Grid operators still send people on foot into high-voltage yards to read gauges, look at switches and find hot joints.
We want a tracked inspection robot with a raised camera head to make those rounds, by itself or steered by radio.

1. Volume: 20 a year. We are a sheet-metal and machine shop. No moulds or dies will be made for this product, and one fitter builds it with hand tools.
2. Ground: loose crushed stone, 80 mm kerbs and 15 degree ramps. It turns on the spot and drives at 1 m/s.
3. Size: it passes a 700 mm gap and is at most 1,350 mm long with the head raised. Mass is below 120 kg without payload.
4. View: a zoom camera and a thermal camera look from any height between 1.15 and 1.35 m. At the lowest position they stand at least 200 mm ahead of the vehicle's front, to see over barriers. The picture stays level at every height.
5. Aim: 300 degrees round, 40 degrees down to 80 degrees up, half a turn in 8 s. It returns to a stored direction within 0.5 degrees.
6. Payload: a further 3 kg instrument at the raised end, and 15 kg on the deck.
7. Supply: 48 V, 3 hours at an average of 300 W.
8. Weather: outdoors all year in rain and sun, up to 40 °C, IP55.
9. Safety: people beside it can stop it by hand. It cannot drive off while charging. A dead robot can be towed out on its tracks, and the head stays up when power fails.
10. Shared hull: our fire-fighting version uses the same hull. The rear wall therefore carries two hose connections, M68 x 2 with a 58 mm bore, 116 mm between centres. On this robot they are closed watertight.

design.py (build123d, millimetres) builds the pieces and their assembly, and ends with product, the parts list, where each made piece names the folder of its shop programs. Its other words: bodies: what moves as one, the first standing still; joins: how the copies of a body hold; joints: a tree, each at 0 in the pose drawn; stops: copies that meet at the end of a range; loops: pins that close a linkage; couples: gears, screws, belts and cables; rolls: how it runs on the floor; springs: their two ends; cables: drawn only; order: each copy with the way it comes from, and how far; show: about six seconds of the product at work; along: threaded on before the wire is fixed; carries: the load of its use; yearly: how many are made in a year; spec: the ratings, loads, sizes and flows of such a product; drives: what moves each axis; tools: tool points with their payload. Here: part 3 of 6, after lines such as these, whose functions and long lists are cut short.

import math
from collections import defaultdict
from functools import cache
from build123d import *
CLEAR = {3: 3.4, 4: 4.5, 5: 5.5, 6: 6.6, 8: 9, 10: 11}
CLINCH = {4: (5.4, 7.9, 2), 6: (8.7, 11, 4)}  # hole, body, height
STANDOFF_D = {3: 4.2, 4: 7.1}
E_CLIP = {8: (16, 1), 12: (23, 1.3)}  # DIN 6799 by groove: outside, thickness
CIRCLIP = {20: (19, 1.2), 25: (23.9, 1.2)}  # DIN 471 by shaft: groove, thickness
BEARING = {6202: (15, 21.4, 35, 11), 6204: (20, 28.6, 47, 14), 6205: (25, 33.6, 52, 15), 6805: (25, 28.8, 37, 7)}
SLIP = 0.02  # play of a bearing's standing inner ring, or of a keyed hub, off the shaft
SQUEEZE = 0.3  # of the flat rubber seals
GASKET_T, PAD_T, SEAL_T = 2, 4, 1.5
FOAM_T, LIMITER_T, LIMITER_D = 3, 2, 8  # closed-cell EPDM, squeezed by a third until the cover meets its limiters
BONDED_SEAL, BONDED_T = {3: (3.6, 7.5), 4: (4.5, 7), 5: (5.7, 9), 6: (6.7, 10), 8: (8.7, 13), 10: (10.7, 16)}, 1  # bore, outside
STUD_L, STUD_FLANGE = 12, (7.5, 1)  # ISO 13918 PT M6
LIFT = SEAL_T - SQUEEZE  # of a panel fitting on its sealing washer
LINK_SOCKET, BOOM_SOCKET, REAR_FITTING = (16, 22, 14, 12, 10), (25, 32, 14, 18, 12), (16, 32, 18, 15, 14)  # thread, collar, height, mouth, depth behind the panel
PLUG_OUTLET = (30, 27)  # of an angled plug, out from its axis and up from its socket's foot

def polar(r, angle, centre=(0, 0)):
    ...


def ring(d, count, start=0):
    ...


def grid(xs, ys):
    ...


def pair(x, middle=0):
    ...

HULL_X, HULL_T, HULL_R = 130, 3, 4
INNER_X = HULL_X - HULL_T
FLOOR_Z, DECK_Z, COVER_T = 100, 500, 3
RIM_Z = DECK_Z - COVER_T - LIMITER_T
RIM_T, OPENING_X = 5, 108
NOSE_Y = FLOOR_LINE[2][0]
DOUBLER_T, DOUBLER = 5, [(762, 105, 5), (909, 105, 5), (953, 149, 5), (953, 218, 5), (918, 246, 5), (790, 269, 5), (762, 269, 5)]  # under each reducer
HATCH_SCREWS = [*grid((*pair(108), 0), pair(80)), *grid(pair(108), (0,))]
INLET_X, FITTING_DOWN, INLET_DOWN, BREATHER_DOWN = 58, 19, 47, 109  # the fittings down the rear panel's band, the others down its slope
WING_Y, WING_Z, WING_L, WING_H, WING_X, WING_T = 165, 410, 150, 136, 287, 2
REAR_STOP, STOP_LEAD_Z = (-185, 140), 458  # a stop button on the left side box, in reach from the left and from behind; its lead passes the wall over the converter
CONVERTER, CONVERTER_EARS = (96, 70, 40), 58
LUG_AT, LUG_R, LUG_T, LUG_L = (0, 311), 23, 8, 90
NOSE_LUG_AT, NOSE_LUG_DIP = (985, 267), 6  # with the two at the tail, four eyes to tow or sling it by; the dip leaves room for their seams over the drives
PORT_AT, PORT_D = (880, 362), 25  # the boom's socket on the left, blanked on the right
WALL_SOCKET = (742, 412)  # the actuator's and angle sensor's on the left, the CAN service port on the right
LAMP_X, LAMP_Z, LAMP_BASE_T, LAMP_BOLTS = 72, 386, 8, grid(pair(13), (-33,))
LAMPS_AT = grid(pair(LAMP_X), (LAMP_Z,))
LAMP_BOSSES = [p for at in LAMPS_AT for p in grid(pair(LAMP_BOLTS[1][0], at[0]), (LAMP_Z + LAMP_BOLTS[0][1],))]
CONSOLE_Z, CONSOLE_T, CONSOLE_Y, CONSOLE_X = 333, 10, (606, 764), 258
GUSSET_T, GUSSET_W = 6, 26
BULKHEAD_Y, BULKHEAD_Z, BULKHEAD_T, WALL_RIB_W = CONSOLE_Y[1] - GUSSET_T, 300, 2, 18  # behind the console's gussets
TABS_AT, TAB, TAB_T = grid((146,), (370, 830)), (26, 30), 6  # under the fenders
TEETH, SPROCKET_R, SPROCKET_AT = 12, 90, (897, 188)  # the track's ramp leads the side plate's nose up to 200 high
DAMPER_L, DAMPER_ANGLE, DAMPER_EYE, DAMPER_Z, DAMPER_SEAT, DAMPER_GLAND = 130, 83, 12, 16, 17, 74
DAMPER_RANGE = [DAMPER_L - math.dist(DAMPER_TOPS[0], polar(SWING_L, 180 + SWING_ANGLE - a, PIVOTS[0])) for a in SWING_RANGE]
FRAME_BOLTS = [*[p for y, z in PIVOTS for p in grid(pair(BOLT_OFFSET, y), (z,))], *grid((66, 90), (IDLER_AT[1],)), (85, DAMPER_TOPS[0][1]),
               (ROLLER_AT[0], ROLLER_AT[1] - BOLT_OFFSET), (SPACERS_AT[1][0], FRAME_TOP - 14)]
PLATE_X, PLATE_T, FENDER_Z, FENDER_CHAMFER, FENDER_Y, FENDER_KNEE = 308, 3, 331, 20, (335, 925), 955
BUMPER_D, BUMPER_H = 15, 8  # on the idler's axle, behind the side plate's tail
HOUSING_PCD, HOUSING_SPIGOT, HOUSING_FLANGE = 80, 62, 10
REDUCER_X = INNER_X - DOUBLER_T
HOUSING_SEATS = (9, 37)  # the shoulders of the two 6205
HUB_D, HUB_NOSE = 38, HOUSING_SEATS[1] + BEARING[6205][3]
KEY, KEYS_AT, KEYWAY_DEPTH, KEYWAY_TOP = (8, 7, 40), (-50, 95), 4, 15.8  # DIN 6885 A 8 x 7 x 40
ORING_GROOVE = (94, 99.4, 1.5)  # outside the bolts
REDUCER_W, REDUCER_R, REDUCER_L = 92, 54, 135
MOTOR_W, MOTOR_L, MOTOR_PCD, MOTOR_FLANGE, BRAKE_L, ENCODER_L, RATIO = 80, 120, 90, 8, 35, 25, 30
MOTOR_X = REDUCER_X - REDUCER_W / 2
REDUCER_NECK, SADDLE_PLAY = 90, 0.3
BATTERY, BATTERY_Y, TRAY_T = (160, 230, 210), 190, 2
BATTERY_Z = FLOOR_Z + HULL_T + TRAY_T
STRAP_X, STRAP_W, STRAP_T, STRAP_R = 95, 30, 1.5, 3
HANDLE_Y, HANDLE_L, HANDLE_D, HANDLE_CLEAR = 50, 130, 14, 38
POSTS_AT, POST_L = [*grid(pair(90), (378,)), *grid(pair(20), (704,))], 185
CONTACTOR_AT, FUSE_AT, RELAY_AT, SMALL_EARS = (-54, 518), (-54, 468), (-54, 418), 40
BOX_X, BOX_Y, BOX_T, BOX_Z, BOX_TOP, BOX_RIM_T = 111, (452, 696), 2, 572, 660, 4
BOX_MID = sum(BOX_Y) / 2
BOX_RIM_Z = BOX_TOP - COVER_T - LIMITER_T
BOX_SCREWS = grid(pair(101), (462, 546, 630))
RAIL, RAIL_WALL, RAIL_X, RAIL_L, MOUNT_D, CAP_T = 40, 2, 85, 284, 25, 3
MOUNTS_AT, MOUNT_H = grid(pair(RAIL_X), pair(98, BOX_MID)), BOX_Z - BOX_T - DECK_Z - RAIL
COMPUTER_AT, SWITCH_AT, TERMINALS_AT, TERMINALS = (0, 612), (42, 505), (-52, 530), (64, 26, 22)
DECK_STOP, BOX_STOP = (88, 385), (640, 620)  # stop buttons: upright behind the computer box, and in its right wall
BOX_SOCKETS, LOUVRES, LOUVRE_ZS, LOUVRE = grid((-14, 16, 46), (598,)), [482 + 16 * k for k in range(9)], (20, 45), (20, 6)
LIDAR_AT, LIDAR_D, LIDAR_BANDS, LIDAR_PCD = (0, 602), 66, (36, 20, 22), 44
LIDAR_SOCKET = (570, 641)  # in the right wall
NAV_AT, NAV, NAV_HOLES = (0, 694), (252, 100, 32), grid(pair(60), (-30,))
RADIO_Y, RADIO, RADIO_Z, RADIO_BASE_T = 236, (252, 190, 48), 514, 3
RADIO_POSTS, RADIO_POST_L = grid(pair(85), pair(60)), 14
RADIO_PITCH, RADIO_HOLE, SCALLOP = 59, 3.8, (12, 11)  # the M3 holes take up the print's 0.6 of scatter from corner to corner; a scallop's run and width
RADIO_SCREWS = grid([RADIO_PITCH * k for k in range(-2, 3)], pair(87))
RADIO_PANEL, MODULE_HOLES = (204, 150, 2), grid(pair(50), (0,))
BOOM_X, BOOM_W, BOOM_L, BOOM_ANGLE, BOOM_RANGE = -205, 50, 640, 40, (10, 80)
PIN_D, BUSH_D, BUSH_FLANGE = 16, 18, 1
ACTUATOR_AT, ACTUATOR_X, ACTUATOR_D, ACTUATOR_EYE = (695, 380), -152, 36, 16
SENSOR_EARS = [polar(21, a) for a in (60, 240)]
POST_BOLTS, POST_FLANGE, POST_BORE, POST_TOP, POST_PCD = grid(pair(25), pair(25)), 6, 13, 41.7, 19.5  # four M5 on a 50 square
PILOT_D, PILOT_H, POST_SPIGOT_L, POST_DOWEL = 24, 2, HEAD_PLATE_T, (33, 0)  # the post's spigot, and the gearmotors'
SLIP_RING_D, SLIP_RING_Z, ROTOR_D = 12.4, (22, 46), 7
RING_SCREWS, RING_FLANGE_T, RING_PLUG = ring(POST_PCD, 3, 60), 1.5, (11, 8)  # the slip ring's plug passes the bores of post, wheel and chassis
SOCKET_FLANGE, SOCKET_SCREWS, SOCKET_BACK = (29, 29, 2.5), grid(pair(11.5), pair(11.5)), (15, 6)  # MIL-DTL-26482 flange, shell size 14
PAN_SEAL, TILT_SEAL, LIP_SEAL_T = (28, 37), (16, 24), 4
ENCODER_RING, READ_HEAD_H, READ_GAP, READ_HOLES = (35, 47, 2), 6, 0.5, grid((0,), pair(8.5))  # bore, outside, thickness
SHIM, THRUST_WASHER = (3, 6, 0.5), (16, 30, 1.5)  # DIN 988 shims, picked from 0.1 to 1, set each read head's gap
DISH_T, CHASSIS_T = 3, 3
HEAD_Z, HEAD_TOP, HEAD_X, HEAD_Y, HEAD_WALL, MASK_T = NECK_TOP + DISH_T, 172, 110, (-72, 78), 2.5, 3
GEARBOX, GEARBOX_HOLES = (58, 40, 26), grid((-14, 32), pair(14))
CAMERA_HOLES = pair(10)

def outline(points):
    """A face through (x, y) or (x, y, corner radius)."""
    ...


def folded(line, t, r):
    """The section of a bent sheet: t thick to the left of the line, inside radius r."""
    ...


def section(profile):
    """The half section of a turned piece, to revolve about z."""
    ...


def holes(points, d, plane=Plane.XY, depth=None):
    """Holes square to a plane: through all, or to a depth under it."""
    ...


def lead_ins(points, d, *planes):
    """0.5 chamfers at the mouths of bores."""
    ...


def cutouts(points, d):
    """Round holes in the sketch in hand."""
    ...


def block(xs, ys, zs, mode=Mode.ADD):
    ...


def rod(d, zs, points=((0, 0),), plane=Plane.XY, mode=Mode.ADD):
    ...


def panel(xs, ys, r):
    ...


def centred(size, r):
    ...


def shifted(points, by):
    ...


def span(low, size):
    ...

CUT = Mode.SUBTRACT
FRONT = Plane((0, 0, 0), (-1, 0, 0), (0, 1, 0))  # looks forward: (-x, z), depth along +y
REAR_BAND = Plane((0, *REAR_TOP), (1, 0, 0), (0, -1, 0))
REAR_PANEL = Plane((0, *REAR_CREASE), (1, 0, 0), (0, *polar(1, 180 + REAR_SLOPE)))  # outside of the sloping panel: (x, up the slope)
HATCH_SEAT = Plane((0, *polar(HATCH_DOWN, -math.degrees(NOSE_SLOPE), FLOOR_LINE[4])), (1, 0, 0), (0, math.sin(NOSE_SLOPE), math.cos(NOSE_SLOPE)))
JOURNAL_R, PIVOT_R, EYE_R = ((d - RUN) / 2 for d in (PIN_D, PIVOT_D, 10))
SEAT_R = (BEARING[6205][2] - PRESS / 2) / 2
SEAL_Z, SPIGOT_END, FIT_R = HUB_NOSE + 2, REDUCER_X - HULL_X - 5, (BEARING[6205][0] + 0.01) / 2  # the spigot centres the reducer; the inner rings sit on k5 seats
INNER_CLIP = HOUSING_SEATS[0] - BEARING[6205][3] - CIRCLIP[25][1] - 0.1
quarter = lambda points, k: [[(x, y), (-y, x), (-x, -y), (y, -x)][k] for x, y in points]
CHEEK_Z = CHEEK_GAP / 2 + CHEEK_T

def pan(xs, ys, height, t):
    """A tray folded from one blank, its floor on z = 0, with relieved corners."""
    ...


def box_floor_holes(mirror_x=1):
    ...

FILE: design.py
@cache
def make_computer_box():
    with BuildPart() as part:
        pan(pair(BOX_X), BOX_Y, BOX_RIM_Z - BOX_Z, BOX_T)
        box_floor_holes()
        with BuildSketch(Plane.YZ):
            with Locations(*grid(LOUVRES, LOUVRE_ZS)):
                SlotOverall(*LOUVRE, rotation=90)
        extrude(amount=BOX_X, both=True, mode=CUT)
        holes([(x, z - BOX_Z) for x, z in BOX_SOCKETS], 12.5, Plane.XZ.offset(-BOX_Y[0]), BOX_T)
        holes([(LIDAR_SOCKET[0], LIDAR_SOCKET[1] - BOX_Z)], 12.5, Plane.YZ.offset(BOX_X), BOX_T)
        holes([(BOX_STOP[0], BOX_STOP[1] - BOX_Z)], PORT_D + 0.5, Plane.YZ.offset(BOX_X), BOX_T)
    return part.part


@cache
def make_box_tray():
    """Drawn upside down: its rim hangs."""
    with BuildPart() as part:
        pan(pair(HULL_X), (BOX_Y[0] - 22, BOX_Y[1] + 22), 14, BOX_T)
        box_floor_holes(-1)
        extrude(Pos(*COMPUTER_AT) * centred((80, 130), 10), BOX_T, mode=CUT)  # air reaches the box's floor under the computer
    return part.part


BOX_OPENING = (pair(BOX_X - 17), (BOX_Y[0] + 16, BOX_Y[1] - 16))


@cache
def make_box_rim():
    with BuildPart() as part:
        with BuildSketch():
            add(panel(pair(BOX_X - BOX_T), (BOX_Y[0] + BOX_T, BOX_Y[1] - BOX_T), 1))
            add(panel(*BOX_OPENING, 5), mode=CUT)
        extrude(amount=BOX_RIM_T)
        holes(BOX_SCREWS, 4)
    return part.part


@cache
def make_box_gasket():
    with BuildPart() as part:
        with BuildSketch():
            add(panel(pair(BOX_X), BOX_Y, 3))
            add(panel(*BOX_OPENING, 5), mode=CUT)
            cutouts(BOX_SCREWS, LIMITER_D + 0.5)
        extrude(amount=FOAM_T)
    return part.part


@cache
def make_box_filter():
    with BuildPart() as part:
        extrude(panel(pair((LOUVRES[-1] - LOUVRES[0]) / 2 + 10), pair((LOUVRE_ZS[1] - LOUVRE_ZS[0] + LOUVRE[0]) / 2 + 5), 3), PAD_T)
    return part.part


LIDAR_SCREWS = shifted(ring(LIDAR_PCD, 4, 45), LIDAR_AT)
NAV_SCREWS = shifted(NAV_HOLES, NAV_AT)
NAV_LEAD = (0, NAV_SCREWS[0][1])


@cache
def make_box_lid():
    with BuildPart() as part:
        with BuildSketch():
            add(panel(pair(BOX_X), BOX_Y, 3))
            cutouts(BOX_SCREWS + LIDAR_SCREWS + NAV_SCREWS, CLEAR[4])
            cutouts([NAV_LEAD], 12)
        extrude(amount=COVER_T)
    return part.part


@cache
def make_camera_shade():
    x = NAV[0] / 2 + 4.5
    with BuildPart() as part:
        extrude(Plane.XZ * folded([(x, -12), (x, 0), (-x, 0), (-x, -12)], BOX_T, BOX_T), NAV[1] / 2 + 2, both=True)
        holes(grid(pair(90), (0,)), CLEAR[4])
    return part.part


RAIL_HOLES, SLEEVE_D = [(0, y - BOX_MID) for _, y in MOUNTS_AT[:2]], 12


@cache
def make_deck_rail():
    with BuildPart() as part:
        with BuildSketch(Plane.XZ):
            Rectangle(RAIL, RAIL)
            Rectangle(RAIL - 2 * RAIL_WALL, RAIL - 2 * RAIL_WALL, mode=CUT)
        extrude(amount=RAIL_L / 2, both=True)
        holes(RAIL_HOLES, CLEAR[6])
        holes(RAIL_HOLES, SLEEVE_D + 0.2, Plane.XY.offset(RAIL / 2), RAIL_WALL)
    return part.part


@cache
def make_radio_base():
    with BuildPart() as part:
        with BuildSketch():
            add(panel(pair(RADIO[0] / 2 - 1), pair(RADIO[1] / 2 - 1), 8))
            cutouts(RADIO_POSTS + MODULE_HOLES, CLEAR[4])
        extrude(amount=RADIO_BASE_T)
        holes(RADIO_SCREWS, 3)
    return part.part


RADIO_LEAD = (18, 30)


@cache
def make_radio_cover():
    x, y, h = RADIO[0] / 2, RADIO[1] / 2, RADIO[2]
    with BuildPart() as part:
        extrude(panel(pair(x), pair(y), 8), 5)
        loft([Pos(0, 0, 5) * panel(pair(x - 2), pair(y - 2), 8), Pos(0, 0, h) * panel(pair(x - 5), pair(y - 5), 8)], ruled=True)
        fillet(part.faces().sort_by(Axis.Z)[-1].edges(), 2)
        for s in (-1, 1):  # ribs down the sides
            for at in range(-60, 61, 20):
                block((s * (x - 7), s * (x - 0.5)), pair(1.5, at), (5, h - 6))
        extrude(panel(pair(x - 8), pair(y - 8), 8), h - 4.5, mode=CUT)
        for u, v in RADIO_SCREWS:
            block((max(u - 8, 7 - x), min(u + 8, x - 7)), (v - math.copysign(8, v), v + math.copysign(1, v)), (0, h - 4))
        with BuildSketch(Plane.XY.offset(5)):  # scallops for the screws; those at the corners open to both walls
            for u, v in RADIO_SCREWS:
                with Locations((u, v + math.copysign(SCALLOP[0] / 2, v))):
                    if abs(u) > RADIO_PITCH:
                        with Locations((math.copysign(SCALLOP[0] / 2, u), 0)):
                            RectangleRounded(sum(SCALLOP), sum(SCALLOP), SCALLOP[1] / 2)
                    else:
                        SlotCenterToCenter(*SCALLOP, rotation=90)
        extrude(amount=h, mode=CUT)
        extrude(Pos(0, 0, h - RADIO_PANEL[2]) * panel(pair(RADIO_PANEL[0] / 2 + 0.4), pair(RADIO_PANEL[1] / 2 + 0.4), 4), RADIO_PANEL[2], mode=CUT)
        holes(RADIO_SCREWS, RADIO_HOLE)
        holes([(-RADIO_LEAD[0], RADIO_LEAD[1])], 5, FRONT.offset(y), 20)
    return part.part


@cache
def make_radio_panel():
    """The radome over the antennas."""
    with BuildPart() as part:
        extrude(panel(pair(RADIO_PANEL[0] / 2), pair(RADIO_PANEL[1] / 2), 4), RADIO_PANEL[2])
    return part.part


# ---- Standard parts
def hexagon(across, zs, mode=Mode.ADD):
    extrude(Pos(0, 0, zs[0]) * outline(ring(across / math.cos(math.radians(30)), 6)), zs[1] - zs[0], (0, 0, 1), mode=mode)


@cache
def make_cap_screw(d, length):
    head, key = {3: (5.5, 2.5), 4: (7, 3), 5: (8.5, 4), 6: (10, 5), 8: (13, 6), 10: (16, 8)}[d]
    with BuildPart() as part:
        revolve(section([(0, -length), (d / 2, -length, min(0.12 * d, 0.6)), (d / 2, 0), (head / 2, 0), (head / 2, d, 0.09 * d), (0, d)]), Axis.Z)
        hexagon(key, (0.45 * d, d), CUT)
    return part.part


@cache
def make_button_screw(d, length):
    head, key = {3: (5.7, 2), 4: (7.6, 2.5), 5: (9.5, 3), 6: (10.5, 4), 8: (14, 5)}[d]
    h = 0.55 * d
    with BuildPart() as part:
        revolve(section([(0, -length), (d / 2, -length, min(0.12 * d, 0.6)), (d / 2, 0), (head / 2, 0), (head / 2, 0.15 * h), (0.42 * head, 0.55 * h), (0.62 * key, h), (0, h)]), Axis.Z)
        hexagon(key, (0.4 * h, h), CUT)
    return part.part


@cache
def make_hex_screw(d, length, across, height):
    """Threaded up to its head."""
    corner = across / 2 / math.cos(math.radians(30))
    with BuildPart() as part:
        hexagon(across, (-length, height))
        revolve(section([(0, -length), (d / 2, -length, 0.6), (d / 2, 0), (corner + 0.1, 0, corner - across / 2), (corner + 0.1, height, corner - across / 2), (0, height)]), Axis.Z, mode=Mode.INTERSECT)
    return part.part


@cache
def make_dowel(d, length):
    with BuildPart() as part:
        revolve(section([(0, 0), (d / 2, 0, d / 10), (d / 2, length, d / 10), (0, length)]), Axis.Z)
    return part.part


@cache
def make_bumper():
    with BuildPart() as part:
        revolve(section([(0, -12), (3, -12, 0.6), (3, 0), (BUMPER_D / 2, 0), (BUMPER_D / 2, BUMPER_H, 1.5), (0, BUMPER_H)]), Axis.Z)
    return part.part


@cache
def make_tapping_screw():
    with BuildPart() as part:
        revolve(section([(0, -9.5), (0.3, -9.5), (1.45, -7.2), (1.45, 0), (2.75, 0), (2.75, 1.4), (1.8, 2.4), (0, 2.4)]), Axis.Z)
        block(pair(1.4), pair(0.35), (1.1, 2.4), CUT)
        block(pair(0.35), pair(1.4), (1.1, 2.4), CUT)
    return part.part


@cache
def make_set_screw(d, length):
    with BuildPart() as part:
        revolve(section([(0, -length), (d / 2, -length, 0.12 * d), (d / 2, 0), (0, 0)]), Axis.Z)
        hexagon(d / 2, (-d / 2, 0), CUT)
    return part.part


@cache
def make_shoulder_screw(shoulder):
    """ISO 7379, 10 mm shoulder, M8; z = 0 where the shoulder seats."""
    with BuildPart() as part:
        revolve(section([(0, -13), (4, -13, 0.6), (4, 0), (EYE_R, 0), (EYE_R, shoulder), (8, shoulder), (8, shoulder + 7, 0.7), (0, shoulder + 7)]), Axis.Z)
        hexagon(5, (shoulder + 3, shoulder + 7), CUT)
    return part.part


@cache
def make_nut(d, across, height, collar=0):
    with BuildPart() as part:
        hexagon(across, (0, height))
        if collar:
            rod(0.9 * across, span(height, collar))
        holes([(0, 0)], d)
    return part.part


@cache
def make_washer(bore, d, t):
    with BuildPart() as part:
        rod(d, (0, t))
        holes([(0, 0)], bore)
    return part.part


@cache
def make_clinch_nut(d):
    shank, body, height = CLINCH[d]
    with BuildPart() as part:
        rod(shank, (-0.9, 0))
        rod(body, (0, height))
        holes([(0, 0)], d)
    return part.part


@cache
def make_weld_stud():
    r, t = STUD_FLANGE[0] / 2, STUD_FLANGE[1]
    with BuildPart() as part:
        revolve(section([(0, 0), (r, 0), (r, t), (3, t), (3, STUD_L, 0.6), (0, STUD_L)]), Axis.Z)
    return part.part


@cache
def make_blind_standoff():
    with BuildPart() as part:
        rod(STANDOFF_D[4], (0, RADIO_POST_L))
        holes([(0, 0)], 4, Plane.XY.offset(RADIO_POST_L), 8)
    return part.part


@cache
def make_end_cap(width, plug, length):
    """A push-in cap; its plug lies under z = 0: a round one, or a square one with an M8 thread."""
    with BuildPart() as part:
        extrude(panel(pair(width / 2), pair(width / 2), 2), CAP_T)
        if plug < width / 2:
            rod(plug, (-length, 0))
        else:
            block(pair(plug / 2), pair(plug / 2), (-length, 0))
            block(pair(plug / 2 - 2), pair(plug / 2 - 2), (-length, 0), CUT)
            rod(18, (-length, 0))
            holes([(0, 0)], 8)
    return part.part


@cache
def make_insert():
    with BuildPart() as part:
        rod(4, (-4, 0))
        holes([(0, 0)], 3)
    return part.part


@cache
def make_e_clip(size):
    d, t = E_CLIP[size]
    with BuildPart() as part:
        rod(d, (0, t))
        holes([(0, 0)], size)
        block((0, d), pair(0.43 * size), (0, t), CUT)
    return part.part


@cache
def make_circlip(shaft):
    bore, t = CIRCLIP[shaft]
    with BuildPart() as part:
        rod(bore + 0.24 * shaft, (0, t))
        holes([(0, 0)], bore)
        block((-shaft, 0), pair(1.5), (0, t), CUT)
    return part.part


@cache
def make_inner_ring(number):
    bore, shoulder, _, width = BEARING[number]
    return make_washer(bore, shoulder, width)


@cache
def make_outer_ring(number):
    """With its balls and seals."""
    _, shoulder, d, width = BEARING[number]
    lip = d / 2 - (d - shoulder) / 5
    with BuildPart() as part:
        revolve(section([(shoulder / 2 + 0.03, 0.3), (lip, 0.3), (lip, 0), (d / 2, 0), (d / 2, width), (lip, width), (lip, width - 0.3), (shoulder / 2 + 0.03, width - 0.3)]), Axis.Z)
    return part.part


@cache
def make_bush(bore, d, flange, length):
    """A flanged polymer bush; the flange lies under z = 0."""
    with BuildPart() as part:
        rod(flange, (-BUSH_FLANGE, 0))
        rod(d, (0, length))
        holes([(0, 0)], bore)
    return part.part


@cache
def make_shaft_seal():
    r = HUB_D / 2
    with BuildPart() as part:
        revolve(section([(r, 1), (r + 2, 1), (r + 2, 5), (SEAT_R - 2, 5), (SEAT_R - 2, 0), (SEAT_R, 0), (SEAT_R, 7), (r, 7), (r, 6), (r + 1, 4.5), (r, 2.5)]), Axis.Z)
    return part.part


@cache
def make_o_ring(bore):
    with BuildPart() as part:
        Torus(bore / 2 + 1, 1)
    return part.part


@cache
def make_key():
    with BuildPart() as part:
        with BuildSketch(Plane.YZ):
            SlotOverall(KEY[2], KEY[0], rotation=90)
        extrude(amount=KEY[1])
    return part.part


@cache
def make_lip_seal(shaft, seat):
    r, outer, t = shaft / 2, seat / 2, LIP_SEAL_T
    with BuildPart() as part:
        revolve(section([(r, 0.5), (r + 1.2, 0.5), (r + 1.2, t - 1.2), (outer - 1.2, t - 1.2), (outer - 1.2, 0), (outer, 0), (outer, t), (r + 0.5, t), (r + 0.5, 2), (r, 1.3)]), Axis.Z)
    return part.part


@cache
def make_blanking_plug():
    with BuildPart() as part:
        revolve(section([(0, -10), (PORT_D / 2, -10, 0.8), (PORT_D / 2, 0), (16, 0), (16, 4, 1), (0, 4)]), Axis.Z)
        hexagon(8, (0, 4), CUT)
    return part.part


@cache
def make_slot_nut():
    """For the 8 mm slot; z = 0 under the lips."""
    with BuildPart() as part:
        block(pair(10), pair(7), (-5, 0))
        block(pair(10), pair(3.9), (0, 1.5))
        holes([(0, 0)], 6)
    return part.part


def clip_centre(d):
    return -d / 2 - 8, d / 2 + 1.5


@cache
def make_p_clip(d):
    """The conduit runs along x, beside the screw."""
    with BuildPart() as part:
        rod(d + 3, pair(7), [clip_centre(d)], Plane.YZ)
        block(pair(7), (clip_centre(d)[0], 7), (0, 2))
        holes([clip_centre(d)], d + 0.4, Plane.YZ)
        holes([(0, 0)], CLEAR[6])
    return part.part


@cache
def make_damper_body():
    """z from the upper eye toward the lower; the eyes' axes lie along x."""
    end = DAMPER_L - DAMPER_SEAT - DAMPER_RANGE[1]
    with BuildPart() as part:
        rod(18, pair(DAMPER_EYE / 2 - 0.1), plane=Plane.YZ)
        revolve(section([(0, 7), (5, 7), (5, DAMPER_SEAT - 3), (13, DAMPER_SEAT - 3), (13, DAMPER_SEAT), (8.5, DAMPER_SEAT), (8.5, end), (3.05, end), (3.05, DAMPER_GLAND), (6.05, DAMPER_GLAND), (6.05, 30), (0, 30)]), Axis.Z)
        holes([(0, 0)], 10, Plane.YZ)
    return part.part


@cache
def make_damper_rod():
    seat, piston = DAMPER_L - DAMPER_SEAT, DAMPER_GLAND + DAMPER_RANGE[0]
    with BuildPart() as part:
        rod(18, pair(DAMPER_EYE / 2 - 0.1), [(0, DAMPER_L)], Plane.YZ)
        revolve(section([(0, piston - 6), (6, piston - 6), (6, piston), (3, piston), (3, seat), (13, seat), (13, seat + 3), (5, seat + 3), (5, DAMPER_L - 7), (0, DAMPER_L - 7)]), Axis.Z)
        holes([(0, DAMPER_L)], 10, Plane.YZ)
    return part.part


DAMPER_SPRING = dict(wire=3.5, outer=26, active_coils=11, free_length=108, fitted_length=DAMPER_L - 2 * DAMPER_SEAT)  # 12 N/mm; 145 N at ride height, where the eight carry the hull and the belts' pull


@cache
def make_damper_spring():
    return make_washer(DAMPER_SPRING["outer"] - 2 * DAMPER_SPRING["wire"], DAMPER_SPRING["outer"], DAMPER_SPRING["fitted_length"])


MOTOR_AXIS = Plane((-REDUCER_L, 0, -REDUCER_W / 2), (0, 1, 0), (1, 0, 0))  # in the reducer's frame: the motor's flange, z into the reducer
MOTOR_BOLTS = ring(MOTOR_PCD, 4, 45)


@cache
def make_reducer_case():
    """z along the output from the doubler, outward; the motor lies toward -x."""
    with BuildPart() as part:
        rod(2 * REDUCER_R, (-REDUCER_W, 0))
        extrude(MOTOR_AXIS * centred((REDUCER_NECK, REDUCER_NECK), 8), REDUCER_L - 30)
        holes([(0, 0)], 40.1)
        rod(52.1, pair(30.05, -REDUCER_W / 2), mode=CUT)
        holes([(0, 0)], HOUSING_SPIGOT, depth=6)
        lead_ins([(0, 0)], HOUSING_SPIGOT, Plane.XY)
        holes(ring(HOUSING_PCD, 6), 8, depth=16)
        rod(32.1, (0, REDUCER_L), plane=MOTOR_AXIS, mode=CUT)
        rod(60.1, (44.95, 85.05), plane=MOTOR_AXIS, mode=CUT)
        rod(70, (0, 4), plane=MOTOR_AXIS, mode=CUT)
        rod(6, (0, 16), MOTOR_BOLTS, MOTOR_AXIS, CUT)
    return part.part


@cache
def make_reducer_output():
    with BuildPart() as part:
        rod(40, (-REDUCER_W, -7))
        rod(52, pair(30, -REDUCER_W / 2))
        holes([(0, 0)], 25)
        lead_ins([(0, 0)], 25, Plane.XY.offset(-7))
        block((0, KEYWAY_TOP), pair(KEY[0] / 2), (-REDUCER_W, 0), CUT)
    return part.part


@cache
def make_reducer_input():
    """The planetary stage and the bevel pinion, keyed to the motor's shaft."""
    with BuildPart() as part:
        rod(32, (6, REDUCER_L - 26.3))
        rod(60, (45, 85))
        rod(19, (6, 38), mode=CUT)
        block((0, 12.3), pair(3), (6, 38), CUT)
    return part.part


@cache
def make_motor_stator():
    """80 mm frame, 70 spigot, four holes on a 90 circle; z = 0 at the flange."""
    w = MOTOR_W / 2
    with BuildPart() as part:
        extrude(panel(pair(w), pair(w), 6), -MOTOR_FLANGE)
        extrude(outline([p for k in range(4) for p in quarter([(w, -14), (w, 14)], k)]), -MOTOR_L)
        rod(69.96, (0, 3))
        holes(MOTOR_BOLTS, CLEAR[6])
        holes([(0, 0)], 19.1)
        rod(45, (12 - MOTOR_L, -16), mode=CUT)
    return part.part


@cache
def make_motor_rotor():
    with BuildPart() as part:
        rod(19, (-MOTOR_L, 35))
        block((6, 12), pair(3), (8, 33))  # its 6 x 6 key
        rod(44, (12.1 - MOTOR_L, -16.1))
        rod(12, (-MOTOR_L - BRAKE_L - 12, -MOTOR_L))
        rod(54, span(-MOTOR_L - 12, 4))  # the brake's friction disc
    return part.part


@cache
def make_motor_brake():
    with BuildPart() as part:
        rod(74, span(-MOTOR_L - BRAKE_L, BRAKE_L))
        rod(56, span(-MOTOR_L - 12.2, 4.4), mode=CUT)
        rod(20, span(-MOTOR_L - 12, 12), mode=CUT)
        holes([(0, 0)], 12.2)
    return part.part


@cache
def make_motor_encoder():
    end = -MOTOR_L - BRAKE_L
    with BuildPart() as part:
        revolve(section([(0, end - ENCODER_L), (29, end - ENCODER_L, 3), (29, end), (6.1, end), (6.1, end - 13), (0, end - 13)]), Axis.Z)
    return part.part


@cache
def make_actuator_case():
    """Motor, gears and screw in one tube; z from the foot's eye, whose axis lies along x."""
    with BuildPart() as part:
        revolve(section([(0, 20), (ACTUATOR_D / 2, 20, 3), (ACTUATOR_D / 2, 288, 3), (10.05, 288), (10.05, 280), (12.05, 280), (12.05, 170), (0, 170)]), Axis.Z)
        rod(24, pair(ACTUATOR_EYE / 2), plane=Plane.YZ)
        block(pair(ACTUATOR_EYE / 2), pair(12), (0, 21))
        rod(20, (BOOM_X + CHEEK_Z + 0.5 - ACTUATOR_X, 0), plane=Plane.YZ)
        holes([(0, 0)], 10, Plane.YZ)
    return part.part


@cache
def make_actuator_rod():
    """z from its eye; 100 mm of stroke."""
    with BuildPart() as part:
        revolve(section([(0, -140), (12, -140), (12, -130), (10, -130), (10, -24, 3), (6, -24), (6, -8), (0, -8)]), Axis.Z)
        rod(22, pair(ACTUATOR_EYE / 2 - 0.2), plane=Plane.YZ)
        holes([(0, 0)], 10, Plane.YZ)
    return part.part

@cache
def make_angle_sensor():
    with BuildPart() as part:
        rod(30, (0, 13))
        with BuildSketch():
            SlotCenterToCenter(math.dist(*SENSOR_EARS), 11, rotation=60)
            cutouts(SENSOR_EARS, CLEAR[4])
        extrude(amount=4)
        rod(20, (0, 1), mode=CUT)
    return part.part


@cache
def make_gearmotor_case():
    """A worm gearmotor with its encoder; the shaft leaves the face z = 0 downward."""
    length, width, height = GEARBOX
    with BuildPart() as part:
        extrude(panel((-20, length - 20), pair(width / 2), 4), height)
        rod(26, span(length - 20, 44), [(0, 14)], Plane.YZ)
        rod(24, span(length + 24, 9), [(0, 14)], Plane.YZ)
        revolve(section([(0, -PILOT_H), ((PILOT_D - SLIP) / 2, -PILOT_H, 0.3), ((PILOT_D - SLIP) / 2, 0), (0, 0)]), Axis.Z)
        holes(GEARBOX_HOLES, CLEAR[3])
        rod(8.1, (-PILOT_H, 22), mode=CUT)
        rod(26, (6, 16), mode=CUT)
    return part.part


@cache
def make_gearmotor_shaft():
    with BuildPart() as part:
        rod(8, (-18, 21))
        rod(25, (6.1, 15.9))
        block((3, 5), pair(4), (-18, -3), CUT)
    return part.part


@cache
def make_read_head():
    """z from its seat toward the encoder ring."""
    with BuildPart() as part:
        extrude(centred((10, 10), 1), READ_HEAD_H)
        extrude(centred((8, 24), 2), 2)
        holes(READ_HOLES, CLEAR[3])
    return part.part


@cache
def make_desiccant():
    with BuildPart() as part:
        extrude(centred((22, 28), 2), 6)
    return part.part


@cache
def make_slip_ring_stator():
    with BuildPart() as part:
        rod(SLIP_RING_D, SLIP_RING_Z)
        with BuildSketch(Plane.XY.offset(SLIP_RING_Z[1])):
            Circle(SLIP_RING_D / 2)
            with PolarLocations(POST_PCD / 4, 3, 60):
                SlotCenterToCenter(POST_PCD / 2, 6)
            cutouts(RING_SCREWS, CLEAR[3])
        extrude(amount=RING_FLANGE_T)
        rod(ROTOR_D + 0.1, (SLIP_RING_Z[0] + 4, SLIP_RING_Z[1] + RING_FLANGE_T), mode=CUT)
        rod(ROTOR_D + 2.1, (SLIP_RING_Z[0] + 5.95, SLIP_RING_Z[1] - 2.95), mode=CUT)
    return part.part


@cache
def make_slip_ring_rotor():
    with BuildPart() as part:
        rod(ROTOR_D, (SLIP_RING_Z[0] + 4.1, HEAD_Z + CHASSIS_T + 2))
        rod(ROTOR_D + 2, (SLIP_RING_Z[0] + 6, SLIP_RING_Z[1] - 3))
    return part.part


@cache
def make_camera(width, height, length, lens):
    """z along the view from its back."""
    with BuildPart() as part:
        extrude(panel(pair(width / 2), pair(height / 2), 3), length)
        revolve(section([(0, length), (lens / 2, length), (lens / 2, 62, 1), (lens / 2 - 3, 62), (lens / 2 - 4, 60), (0, 60)]), Axis.Z)
        rod(3, (0, 8), grid((0,), CAMERA_HOLES), mode=CUT)
    return part.part


@cache
def make_disc(d, t):
    with BuildPart() as part:
        rod(d, (0, t))
    return part.part


@cache
def make_battery():
    x, y, z = BATTERY
    with BuildPart() as part:
        extrude(panel(pair(x / 2), pair(y / 2), 8), z)
        block(pair(20), span(y / 2 - 45, 36), span(z, 16))  # keyed power plug
        bar, post = z + HANDLE_CLEAR + HANDLE_D / 2, (HANDLE_L - HANDLE_D) / 2
        rod(HANDLE_D - 2, (z, bar), grid(pair(post), pair(HANDLE_Y)))  # a carrying handle on each side of the strap
        rod(HANDLE_D, pair(HANDLE_L / 2), grid(pair(HANDLE_Y), (bar,)), Plane.YZ)
    return part.part


@cache
def make_flanged_unit(size, ears, fins=0, plugs=0):
    """A cased unit with a mounting ear at each end of x, cooling fins and a row of keyed plugs."""
    length, width, height = size
    with BuildPart() as part:
        extrude(panel(pair(length / 2), pair(width / 2), 3), height)
        extrude(panel(pair(ears + 6), pair(min(width / 2, 20)), 3), 3)
        for k in range(fins):
            block(pair(length / 2), pair(1.5, (k - (fins - 1) / 2) * width / (fins + 1)), span(height - 6, 6), CUT)
        for k in range(plugs):
            block(pair(7, (k - (plugs - 1) / 2) * 22), pair(6), (height - 6, height + 8))
        holes(grid(pair(ears), (0,)), CLEAR[4])
    return part.part


@cache
def make_contactor():
    with BuildPart() as part:
        rod(46, (0, 52))
        extrude(panel(pair(SMALL_EARS + 6), pair(10), 4), 3)
        rod(10, span(52, 10), grid(pair(12), (0,)))
        holes(grid(pair(SMALL_EARS), (0,)), CLEAR[4])
    return part.part


@cache
def make_cased_unit(size, tapped, fins=0):
    """A case with M4 holes in its underside."""
    length, width, height = size
    with BuildPart() as part:
        extrude(panel(pair(length / 2), pair(width / 2), 4), height)
        for k in range(fins):
            block(pair(length / 2), pair(2, (k - (fins - 1) / 2) * width / (fins + 1)), span(height - 10, 10), CUT)
        rod(4, (0, 8), tapped, mode=CUT)
    return part.part


@cache
def make_nav_camera():
    x, y, z = NAV
    with BuildPart() as part:
        extrude(panel(pair(x / 2), pair(y / 2), 8), z)
        rod(22, span(y / 2 - 2, 2), grid((-90, 0, 90), (z / 2,)), FRONT, CUT)
        rod(4, (0, 9), NAV_HOLES, mode=CUT)
        rod(4, (z - 9, z), grid(pair(90), (0,)), mode=CUT)
    return part.part


@cache
def make_lidar_base():
    with BuildPart() as part:
        rod(LIDAR_D - 10, (0, LIDAR_BANDS[0]))
        with BuildSketch():
            with PolarLocations(LIDAR_D / 2 - 3, 20):
                Rectangle(8, 3)
        extrude(amount=LIDAR_BANDS[0] - 3)
        rod(LIDAR_D, span(LIDAR_BANDS[0] - 3, 3))
        rod(4, (0, 9), ring(LIDAR_PCD, 4, 45), mode=CUT)
    return part.part


@cache
def make_lidar_cap():
    with BuildPart() as part:
        revolve(section([(0, 0), (LIDAR_D / 2, 0), (LIDAR_D / 2, LIDAR_BANDS[2], 2), (0, LIDAR_BANDS[2])]), Axis.Z)
        with BuildSketch(Plane.XY.offset(8)):
            with PolarLocations(LIDAR_D / 2 - 9, 20):
                Rectangle(20, 3)
        extrude(amount=LIDAR_BANDS[2], mode=CUT)
    return part.part


@cache
def make_panel_fitting(thread, collar, height, mouth, behind):
    """A round socket, switch or breather; its collar's foot is z = 0."""
    with BuildPart() as part:
        revolve(section([(0, -behind), (thread / 2, -behind), (thread / 2, 0), (collar / 2, 0), (collar / 2, 4, 1), (0.41 * collar, 4), (0.41 * collar, height, 1), (mouth / 2, height), (mouth / 2, 4), (0, 4)]), Axis.Z)
    return part.part


@cache
def make_socket_cap():
    """z from its socket's foot; it is pulled out by its tab."""
    _, _, height, mouth, _ = REAR_FITTING
    with BuildPart() as part:
        revolve(section([(0, height - 8), (mouth / 2, height - 8, 1), (mouth / 2, height), (mouth / 2 + 1.5, height), (mouth / 2 + 1.5, height + 2, 0.5), (0, height + 2)]), Axis.Z)
        block(pair(6), pair(1.5), span(height, 8))
    return part.part


@cache
def make_head_socket():
    """A square flange on z = 0; a header on its back takes the slip ring's plug."""
    _, _, height, mouth, _ = LINK_SOCKET
    with BuildPart() as part:
        extrude(centred(SOCKET_FLANGE, 3), SOCKET_FLANGE[2])
        revolve(section([(0, -SOCKET_BACK[1]), (SOCKET_BACK[0] / 2, -SOCKET_BACK[1], 0.5), (SOCKET_BACK[0] / 2, 0), (9, 0), (9, height, 1), (mouth / 2, height), (mouth / 2, 4), (0, 4)]), Axis.Z)
        rod(RING_PLUG[0], span(-SOCKET_BACK[1], RING_PLUG[1] / 2), mode=CUT)
        holes(SOCKET_SCREWS, CLEAR[3])
    return part.part


@cache
def make_socket_gasket():
    with BuildPart() as part:
        with BuildSketch():
            add(centred(SOCKET_FLANGE, 3))
            cutouts([(0, 0)], SOCKET_BACK[0] + 0.5)
            cutouts(SOCKET_SCREWS, CLEAR[3])
        extrude(amount=SEAL_T)
    return part.part


@cache
def make_angled_plug():
    """z from its socket's foot; the lead leaves along x."""
    _, _, height, mouth, _ = LINK_SOCKET
    with BuildPart() as part:
        revolve(section([(0, 4), (mouth / 2, 4, 0.5), (mouth / 2, height), (9, height, 0.5), (9, PLUG_OUTLET[1] + 9, 2), (0, PLUG_OUTLET[1] + 9)]), Axis.Z)
        rod(14, (0, PLUG_OUTLET[0]), [(0, PLUG_OUTLET[1])], Plane.YZ)
    return part.part


BOOM_PLUG_END = 44


@cache
def make_boom_plug():
    """z from its socket's foot; its back nut holds the conduit."""
    _, _, height, mouth, _ = BOOM_SOCKET
    with BuildPart() as part:
        revolve(section([(0, 4), (mouth / 2, 4, 0.5), (mouth / 2, height), (13, height, 0.5), (13, 30), (16, 30, 1), (16, BOOM_PLUG_END, 2), (0, BOOM_PLUG_END)]), Axis.Z)
    return part.part


@cache
def make_stop_button():
    with BuildPart() as part:
        revolve(section([(0, -40), (PORT_D / 2, -40), (PORT_D / 2, 0), (17, 0), (17, 8), (11, 8), (11, 18), (20, 18), (20, 26), (14, 31), (0, 32)]), Axis.Z)
    return part.part


@cache
def make_lamp():
    """z forward from the nose; the lead leaves its foot inside an O-ring."""
    with BuildPart() as part:
        extrude(panel(pair(23), (LAMP_BOLTS[0][1] - 10, 15), 6), LAMP_BASE_T)
        rod(26, (0, 36))
        rod(21.4, (0, ORING_GROOVE[2]), mode=CUT)
        rod(16, (0, ORING_GROOVE[2]))
        holes(LAMP_BOLTS, CLEAR[8])
        extrude(Pos(0, 17, 36) * panel(pair(38), pair(38), 8), 54)
        extrude(Pos(0, 17, 87) * panel(pair(32), pair(32), 5), 3, mode=CUT)
    return part.part


@cache
def make_rubber_mount():
    with BuildPart() as part:
        revolve(section([(3, 0), (MOUNT_D / 2, 0), (MOUNT_D / 2, 3), (MOUNT_D / 2 - 3, MOUNT_H / 2), (MOUNT_D / 2, MOUNT_H - 3), (MOUNT_D / 2, MOUNT_H), (3, MOUNT_H), (3, MOUNT_H - 10), (0, MOUNT_H - 10), (0, 10), (3, 10)]), Axis.Z)
    return part.part


# ---- Where each copy sits, on which body, and in which order it goes in
AT, BODIES, JOINS, ORDER = defaultdict(list), defaultdict(list, hull=[]), [], []
JOINTS, LOOPS, COUPLES, STOPS, SPRINGS, DRIVES = [], [], [], [], [], []
X, Y, UP, DOWN = Vector(1, 0, 0), Vector(0, 1, 0), Vector(0, 0, 1), Vector(0, 0, -1)
HOME = Location()


def frame(origin, z, x=None):
    return Plane(origin=Vector(origin), x_dir=x, z_dir=z).location


def side(s, x, at, angle=0):
    """On side s (-1 left, 1 right), x from the middle, z outward."""
    return frame((s * x, *at), X * s, (0, *polar(1, angle)))


def plate(x, at=(0, 0), angle=0):
    """A plate drawn in (y, z), its first face at x."""
    return frame((x, *at), X, (0, *polar(1, angle)))


def over(points, z, base=HOME):
    return [base * Pos(*p, z) for p in points]


def under(points, z, base=HOME):
    return [base * Pos(*p, z) * Rot(180, 0, 0) for p in points]


def axis_of(place, local=(0, 0, 1)):
    return (place * Pos(*local)).position - place.position


def copies(piece, places, body="hull"):
    places = places if isinstance(places, list) else [places]
    names = [f"{piece}-{len(AT[piece]) + k + 1}" for k in range(len(places))]
    AT[piece] += places
    BODIES[body] += names
    return names


def step(steps, names, way=None, travel=60, **more):
    steps.append({"put": list(names), **({"from": [round(v, 4) for v in way], "travel": travel} if way is not None else {}), **more})


def put(steps, piece, places, way=None, travel=60, body="hull", join=None, to=(), **more):
    """Copies of a piece, put in as one step. way: where they come from; a number stands for their own z axis, a tuple for any axis of their own."""
    names = copies(piece, places, body)
    if isinstance(way, (int, tuple)):
        way = axis_of(AT[piece][-1], (0, 0, way) if isinstance(way, int) else way)
    step(steps, names, way, travel, **more)
    JOINS.extend([name, other, join] for name in names for other in to)
    return names


def group(steps, name):
    steps.append({"group": name, "steps": []})
    return steps[-1]["steps"]


def bearing(steps, number, place, way, inner, outer, shaft, seat):
    """shaft and seat: the copies that the rings are pressed on and into."""
    names = copies(f"Bearing {number} inner ring", place, inner) + copies(f"Bearing {number} outer ring", place, outer)
    step(steps, names, axis_of(place) * way, 150)
    JOINS.extend([name, other[0], "press"] for name, other in zip(names, (shaft, seat)) if other)
    return names


def hinge(name, on, moves, at, axis, reach=None):
    JOINTS.append({"name": name, "type": "hinge", "on": on, "moves": moves, "at": list(at), "axis": list(axis), **({"range": reach} if reach else {})})


def clip(steps, size, place, body="hull"):
    return put(steps, f"E-clip {size}", place, (-1, 0, 0), 30, body)


def fitting(steps, piece, places, thread, body="hull"):
    """A panel fitting on its sealing washer."""
    put(steps, f"Sealing washer M{thread}", [p * Pos(0, 0, -SQUEEZE / 2) for p in places], 1, body=body)
    return put(steps, piece, [p * Pos(0, 0, LIFT) for p in places], 1, body=body)


def plug(steps, piece, place, socket, body="hull"):
    put(steps, piece, place * Pos(0, 0, LIFT), 1, 20, body, "press", socket)


def sealed(steps, screw, d, places, way, travel=60, body="hull"):
    """Screws on bonded seals."""
    put(steps, f"Bonded seal M{d}", places, way, travel, body)
    put(steps, screw, [p * Pos(0, 0, BONDED_T) for p in places], way, travel, body)


def gasket(piece, screws, z, base=HOME):
    """Foam on a rim, with a limiter at each screw."""
    put(ORDER, "Limiter", over(screws, z, base), 1)
    put(ORDER, piece, base * Pos(0, 0, z - (FOAM_T - LIMITER_T) / 2), 1)


def read_head(steps, seat):
    """An encoder's read head on its shims."""
    put(steps, "Shim", over(READ_HOLES, 0, seat), 1, 80, "head")
    put(steps, "Read head", seat * Pos(0, 0, SHIM[2]), 1, 80, "head")
    put(steps, "Screw M3x6", over(READ_HOLES, SHIM[2] + 2, seat), 1, 80, "head")


SIDES = ((-1, "left"), (1, "right"))

# Every screw that goes into metal and has no locking nut is set with medium threadlocker.

# 1. The hull, TIG welded all round; the seams under the covers are dressed flush. Studs are shot on, and leave the floor whole.
floor = put(ORDER, "Floor", HOME)
put(ORDER, "Weld stud", over(POSTS_AT, FLOOR_Z + HULL_T), UP, join="weld", to=floor)
put(ORDER, "Boss", over(LAMP_BOSSES, NOSE_Y, FRONT.location), -1, join="weld", to=floor)
hatch = HATCH_SEAT.location
put(ORDER, "Clinch nut M4", under(HATCH_SCREWS, -HULL_T, hatch), 1, 20, join="press", to=floor)
put(ORDER, "Saddle", [plate(x - HULL_T / 2) for x in pair(MOTOR_X)], UP, join="weld", to=floor)
steps = group(ORDER, "battery tray")
tray = put(steps, "Battery tray", Pos(0, BATTERY_Y, FLOOR_Z + HULL_T))
put(steps, "Weld stud", over(grid(pair(STRAP_X), (BATTERY_Y,)), BATTERY_Z), UP, join="weld", to=tray)
step(ORDER, ["@battery tray"], UP, 450)
JOINS.append([*tray, *floor, "weld"])
rear = put(ORDER, "Rear panel", HOME, -Y, join="weld", to=floor)
walls = {}
for s, name in SIDES:
    steps = group(ORDER, f"{name} wall")
    walls[s] = put(steps, "Hull side", plate(s * (HULL_X - HULL_T / 2) - HULL_T / 2))
    doubler = put(steps, "Doubler", plate(s * (INNER_X - DOUBLER_T / 2) - DOUBLER_T / 2), X * -s, join="weld", to=walls[s])
    for in_doubler, host in ((False, walls[s]), (True, walls[s] + doubler)):  # those in the doubler are also seal-welded outside and dressed flush
        put(steps, "Boss", [side(s, HULL_X, p) for p in FRAME_BOLTS if (p[0] > DOUBLER[0][0]) == in_doubler], -1, join="weld", to=host)
    put(steps, "Clinch nut M4", [side(s, HULL_X, (y, WING_Z)) for y in pair(CONVERTER_EARS, WING_Y)], 1, join="press", to=walls[s])
    put(steps, "Fender tab", [frame((s * HULL_X, y, FENDER_Z - PLATE_T - TAB_T), UP, X * s) for _, y in TABS_AT], X * s, join="weld", to=walls[s])
    if s < 0:
        rib = put(steps, "Wall rib", FRONT.offset(CONSOLE_Y[0]).location, X, join="weld", to=walls[s])
        bulkhead = put(steps, "Bulkhead", FRONT.offset(BULKHEAD_Y).location, X, join="weld", to=walls[s])
    step(ORDER, [f"@{name} wall"], X * s, 280)
    JOINS.extend([*walls[s], other, "weld"] for other in floor + rear)
rim = put(ORDER, "Deck rim", Pos(0, 0, RIM_Z - RIM_T), UP, join="weld", to=walls[-1] + walls[1] + rear + floor + rib)
JOINS.extend([[*rib, *floor, "weld"], [*bulkhead, *floor, "weld"], [*bulkhead, *walls[1], "weld"]])
for s, name in SIDES:
    halves = put(ORDER, "Wing wall", side(s, HULL_X, (WING_Y, WING_Z)), 1, 200, join="weld", to=walls[s])
    halves += put(ORDER, "Left wing top" if s < 0 else "Wing wall", side(s, HULL_X, (WING_Y, WING_Z), 180), 1, 200, join="weld", to=walls[s] + halves)
    put(ORDER, "Wing end", side(s, WING_X - WING_T, (WING_Y, WING_Z)), 1, join="weld", to=halves)
    put(ORDER, "Tow lug", [side(s, HULL_X, LUG_AT), side(s, HULL_X, NOSE_LUG_AT, 180 - NOSE_LUG_DIP)], 1, 200, join="weld", to=walls[s])
console = put(ORDER, "Console", Pos(0, 0, CONSOLE_Z), -X, join="weld", to=walls[-1])
for piece, y in (("Rear gusset", CONSOLE_Y[0]), ("Front gusset", CONSOLE_Y[1] - GUSSET_T)):
    put(ORDER, piece, FRONT.location * Pos(HULL_X, CONSOLE_Z + CONSOLE_T, y), UP, 200, join="weld", to=walls[-1] + console)

# 2. Fittings in the hull's walls
band, back = REAR_BAND.location, REAR_PANEL.location
socket = fitting(ORDER, "Charge socket", [band * Pos(-INLET_X, -FITTING_DOWN)], 16)
plug(ORDER, "Socket cap", band * Pos(-INLET_X, -FITTING_DOWN), socket)
fitting(ORDER, "Key switch", [band * Pos(INLET_X, -FITTING_DOWN)], 16)
put(ORDER, "Lock nut M16", under(grid(pair(INLET_X), (-FITTING_DOWN,)), -HULL_T, band), path=[[0, 90, 0], [0, 0, 100]])
put(ORDER, "Inlet gasket", over(grid(pair(INLET_X), (-INLET_DOWN,)), -SQUEEZE / 2, back), 1)
put(ORDER, "Hose inlet", over(grid(pair(INLET_X), (-INLET_DOWN,)), GASKET_T - SQUEEZE, back), 1)
put(ORDER, "Inlet gasket", under(grid(pair(INLET_X), (-INLET_DOWN,)), SQUEEZE / 2 - HULL_T, back), 1, 30)
put(ORDER, "Inlet cap", over(grid(pair(INLET_X), (-INLET_DOWN,)), SQUEEZE - GASKET_T - HULL_T, back), -1, 30)
fitting(ORDER, "Breather", over(grid(pair(INLET_X), (-BREATHER_DOWN,)), 0, back), 12)
put(ORDER, "Lock nut M12", under(grid(pair(INLET_X), (-BREATHER_DOWN,)), -HULL_T, back), 1, 20)
for at in over(LAMPS_AT, NOSE_Y, FRONT.location):
    steps = group(ORDER, name := f"lamp {len(AT['Lamp']) + 1}")
    put(steps, "Lamp", at)
    put(steps, "O-ring 16", at * Pos(0, 0, ORING_GROOVE[2] / 2), -1)
    step(ORDER, [f"@{name}"], Y)
put(ORDER, "Screw M8x20", over(LAMP_BOSSES, NOSE_Y + LAMP_BASE_T, FRONT.location), 1, 100)
boom_socket = fitting(ORDER, "Boom socket", [side(-1, HULL_X, PORT_AT)], PORT_D)
fitting(ORDER, "Blanking plug", [side(1, HULL_X, PORT_AT)], PORT_D)
wing_top = WING_Z + WING_H / 2
fitting(ORDER, "Stop button", over([REAR_STOP], wing_top), PORT_D)
put(ORDER, "Lock nut M25", under([REAR_STOP], wing_top - WING_T), path=[[0, 0, -50], [150, 0, 0], [0, 0, 150]])  # through the converter's opening
put(ORDER, "Grommet 5", side(-1, INNER_X, (REAR_STOP[1], STOP_LEAD_Z)), path=[[60, 0, 0], [0, 0, 150]], join="press", to=walls[-1])
for (s, name), volts in zip(SIDES, (24, 12)):
    put(ORDER, "Lock nut M25", side(-s, -INNER_X, PORT_AT), path=[[-s * 60, 0, 0], [0, 0, 150]])  # through the hatch
    fitting(ORDER, "Panel socket", [side(s, HULL_X, WALL_SOCKET)], 12)
    put(ORDER, "Lock nut M12", side(-s, -INNER_X, WALL_SOCKET), path=[[-s * 60, 0, 0], [0, -100, 0], [0, 0, 150]])
    put(ORDER, f"Converter {volts} V", side(s, INNER_X - 3, (WING_Y, WING_Z)), -1, 60)
    put(ORDER, "Screw M4x10", [side(-s, 3 - INNER_X, (y, WING_Z)) for y in pair(CONVERTER_EARS, WING_Y)], path=[[-s * 60, 0, 0], [0, 0, 150]])

# 3. The track drives
for s, name in SIDES:
    shaft_body, rotor_body, out = f"{name} sprocket", f"{name} rotor", X * s
    box, drive = side(s, REDUCER_X, SPROCKET_AT), side(s, HULL_X, SPROCKET_AT)
    motor = box * MOTOR_AXIS.location
    steps = group(ORDER, f"{name} drive")
    gears = copies("Reducer case", box) + copies("Reducer output", box, shaft_body) + copies("Reducer input", motor, rotor_body)
    step(steps, gears)
    unit = copies("Motor stator", motor) + copies("Motor rotor", motor, rotor_body) + copies("Motor brake", motor) + copies("Motor encoder", motor)
    step(steps, unit, -Y)
    put(steps, "Screw M6x20", under([(x, y) for x, y in MOTOR_BOLTS], -MOTOR_FLANGE, motor), 1, 30)
    step(ORDER, [f"@{name} drive"], path=[[-s * 20, 0, 0], [0, 0, 16], [0, -218.5, 0], [0, 0, 450]])  # onto its saddle, guided through the hatch

    steps = group(ORDER, f"{name} output")
    housing = put(steps, "Bearing housing", drive)
    shaft = put(steps, "Drive shaft", drive, -1, 250, shaft_body)
    bearing(steps, 6205, drive * Pos(0, 0, HOUSING_SEATS[0] - BEARING[6205][3]), -1, shaft_body, "hull", shaft, housing)
    put(steps, "Circlip 25", drive * Pos(0, 0, INNER_CLIP + 0.1), -1, 100, shaft_body)
    bearing(steps, 6205, drive * Pos(0, 0, HOUSING_SEATS[1]), 1, shaft_body, "hull", shaft, housing)
    put(steps, "Shaft seal", drive * Pos(0, 0, SEAL_Z), 1, 100, join="press", to=housing)
    put(steps, "O-ring 94", drive * Pos(0, 0, ORING_GROOVE[2] / 2), -1, 100)
    put(steps, "Key", [drive * Pos(12.5 - KEYWAY_DEPTH, 0, z) for z in KEYS_AT], Y, 20, shaft_body)
    step(ORDER, [f"@{name} output"], out, 120)
    sealed(ORDER, "Screw M8x30", 8, over(ring(HOUSING_PCD, 6), HOUSING_FLANGE, drive), 1)

    hinge(f"{name} track", "hull", shaft_body, drive.position, -X)
    hinge(f"{name} motor", "hull", rotor_body, motor.position, Y)
    COUPLES.append({"follows": f"{name} motor", "drive": f"{name} track", "ratio": RATIO * s, "between": [gears[2], gears[1]], "unit": True})
    DRIVES.append({"joint": f"{name} track", "by": unit[:2], "rated": 60, "peak": 120, "speed": 600, "brake": True})  # 2.4 N m x 30 x 0.85; 1 m/s

# 4. Frames, suspension, wheels and tracks
frames, tracks = {}, {}
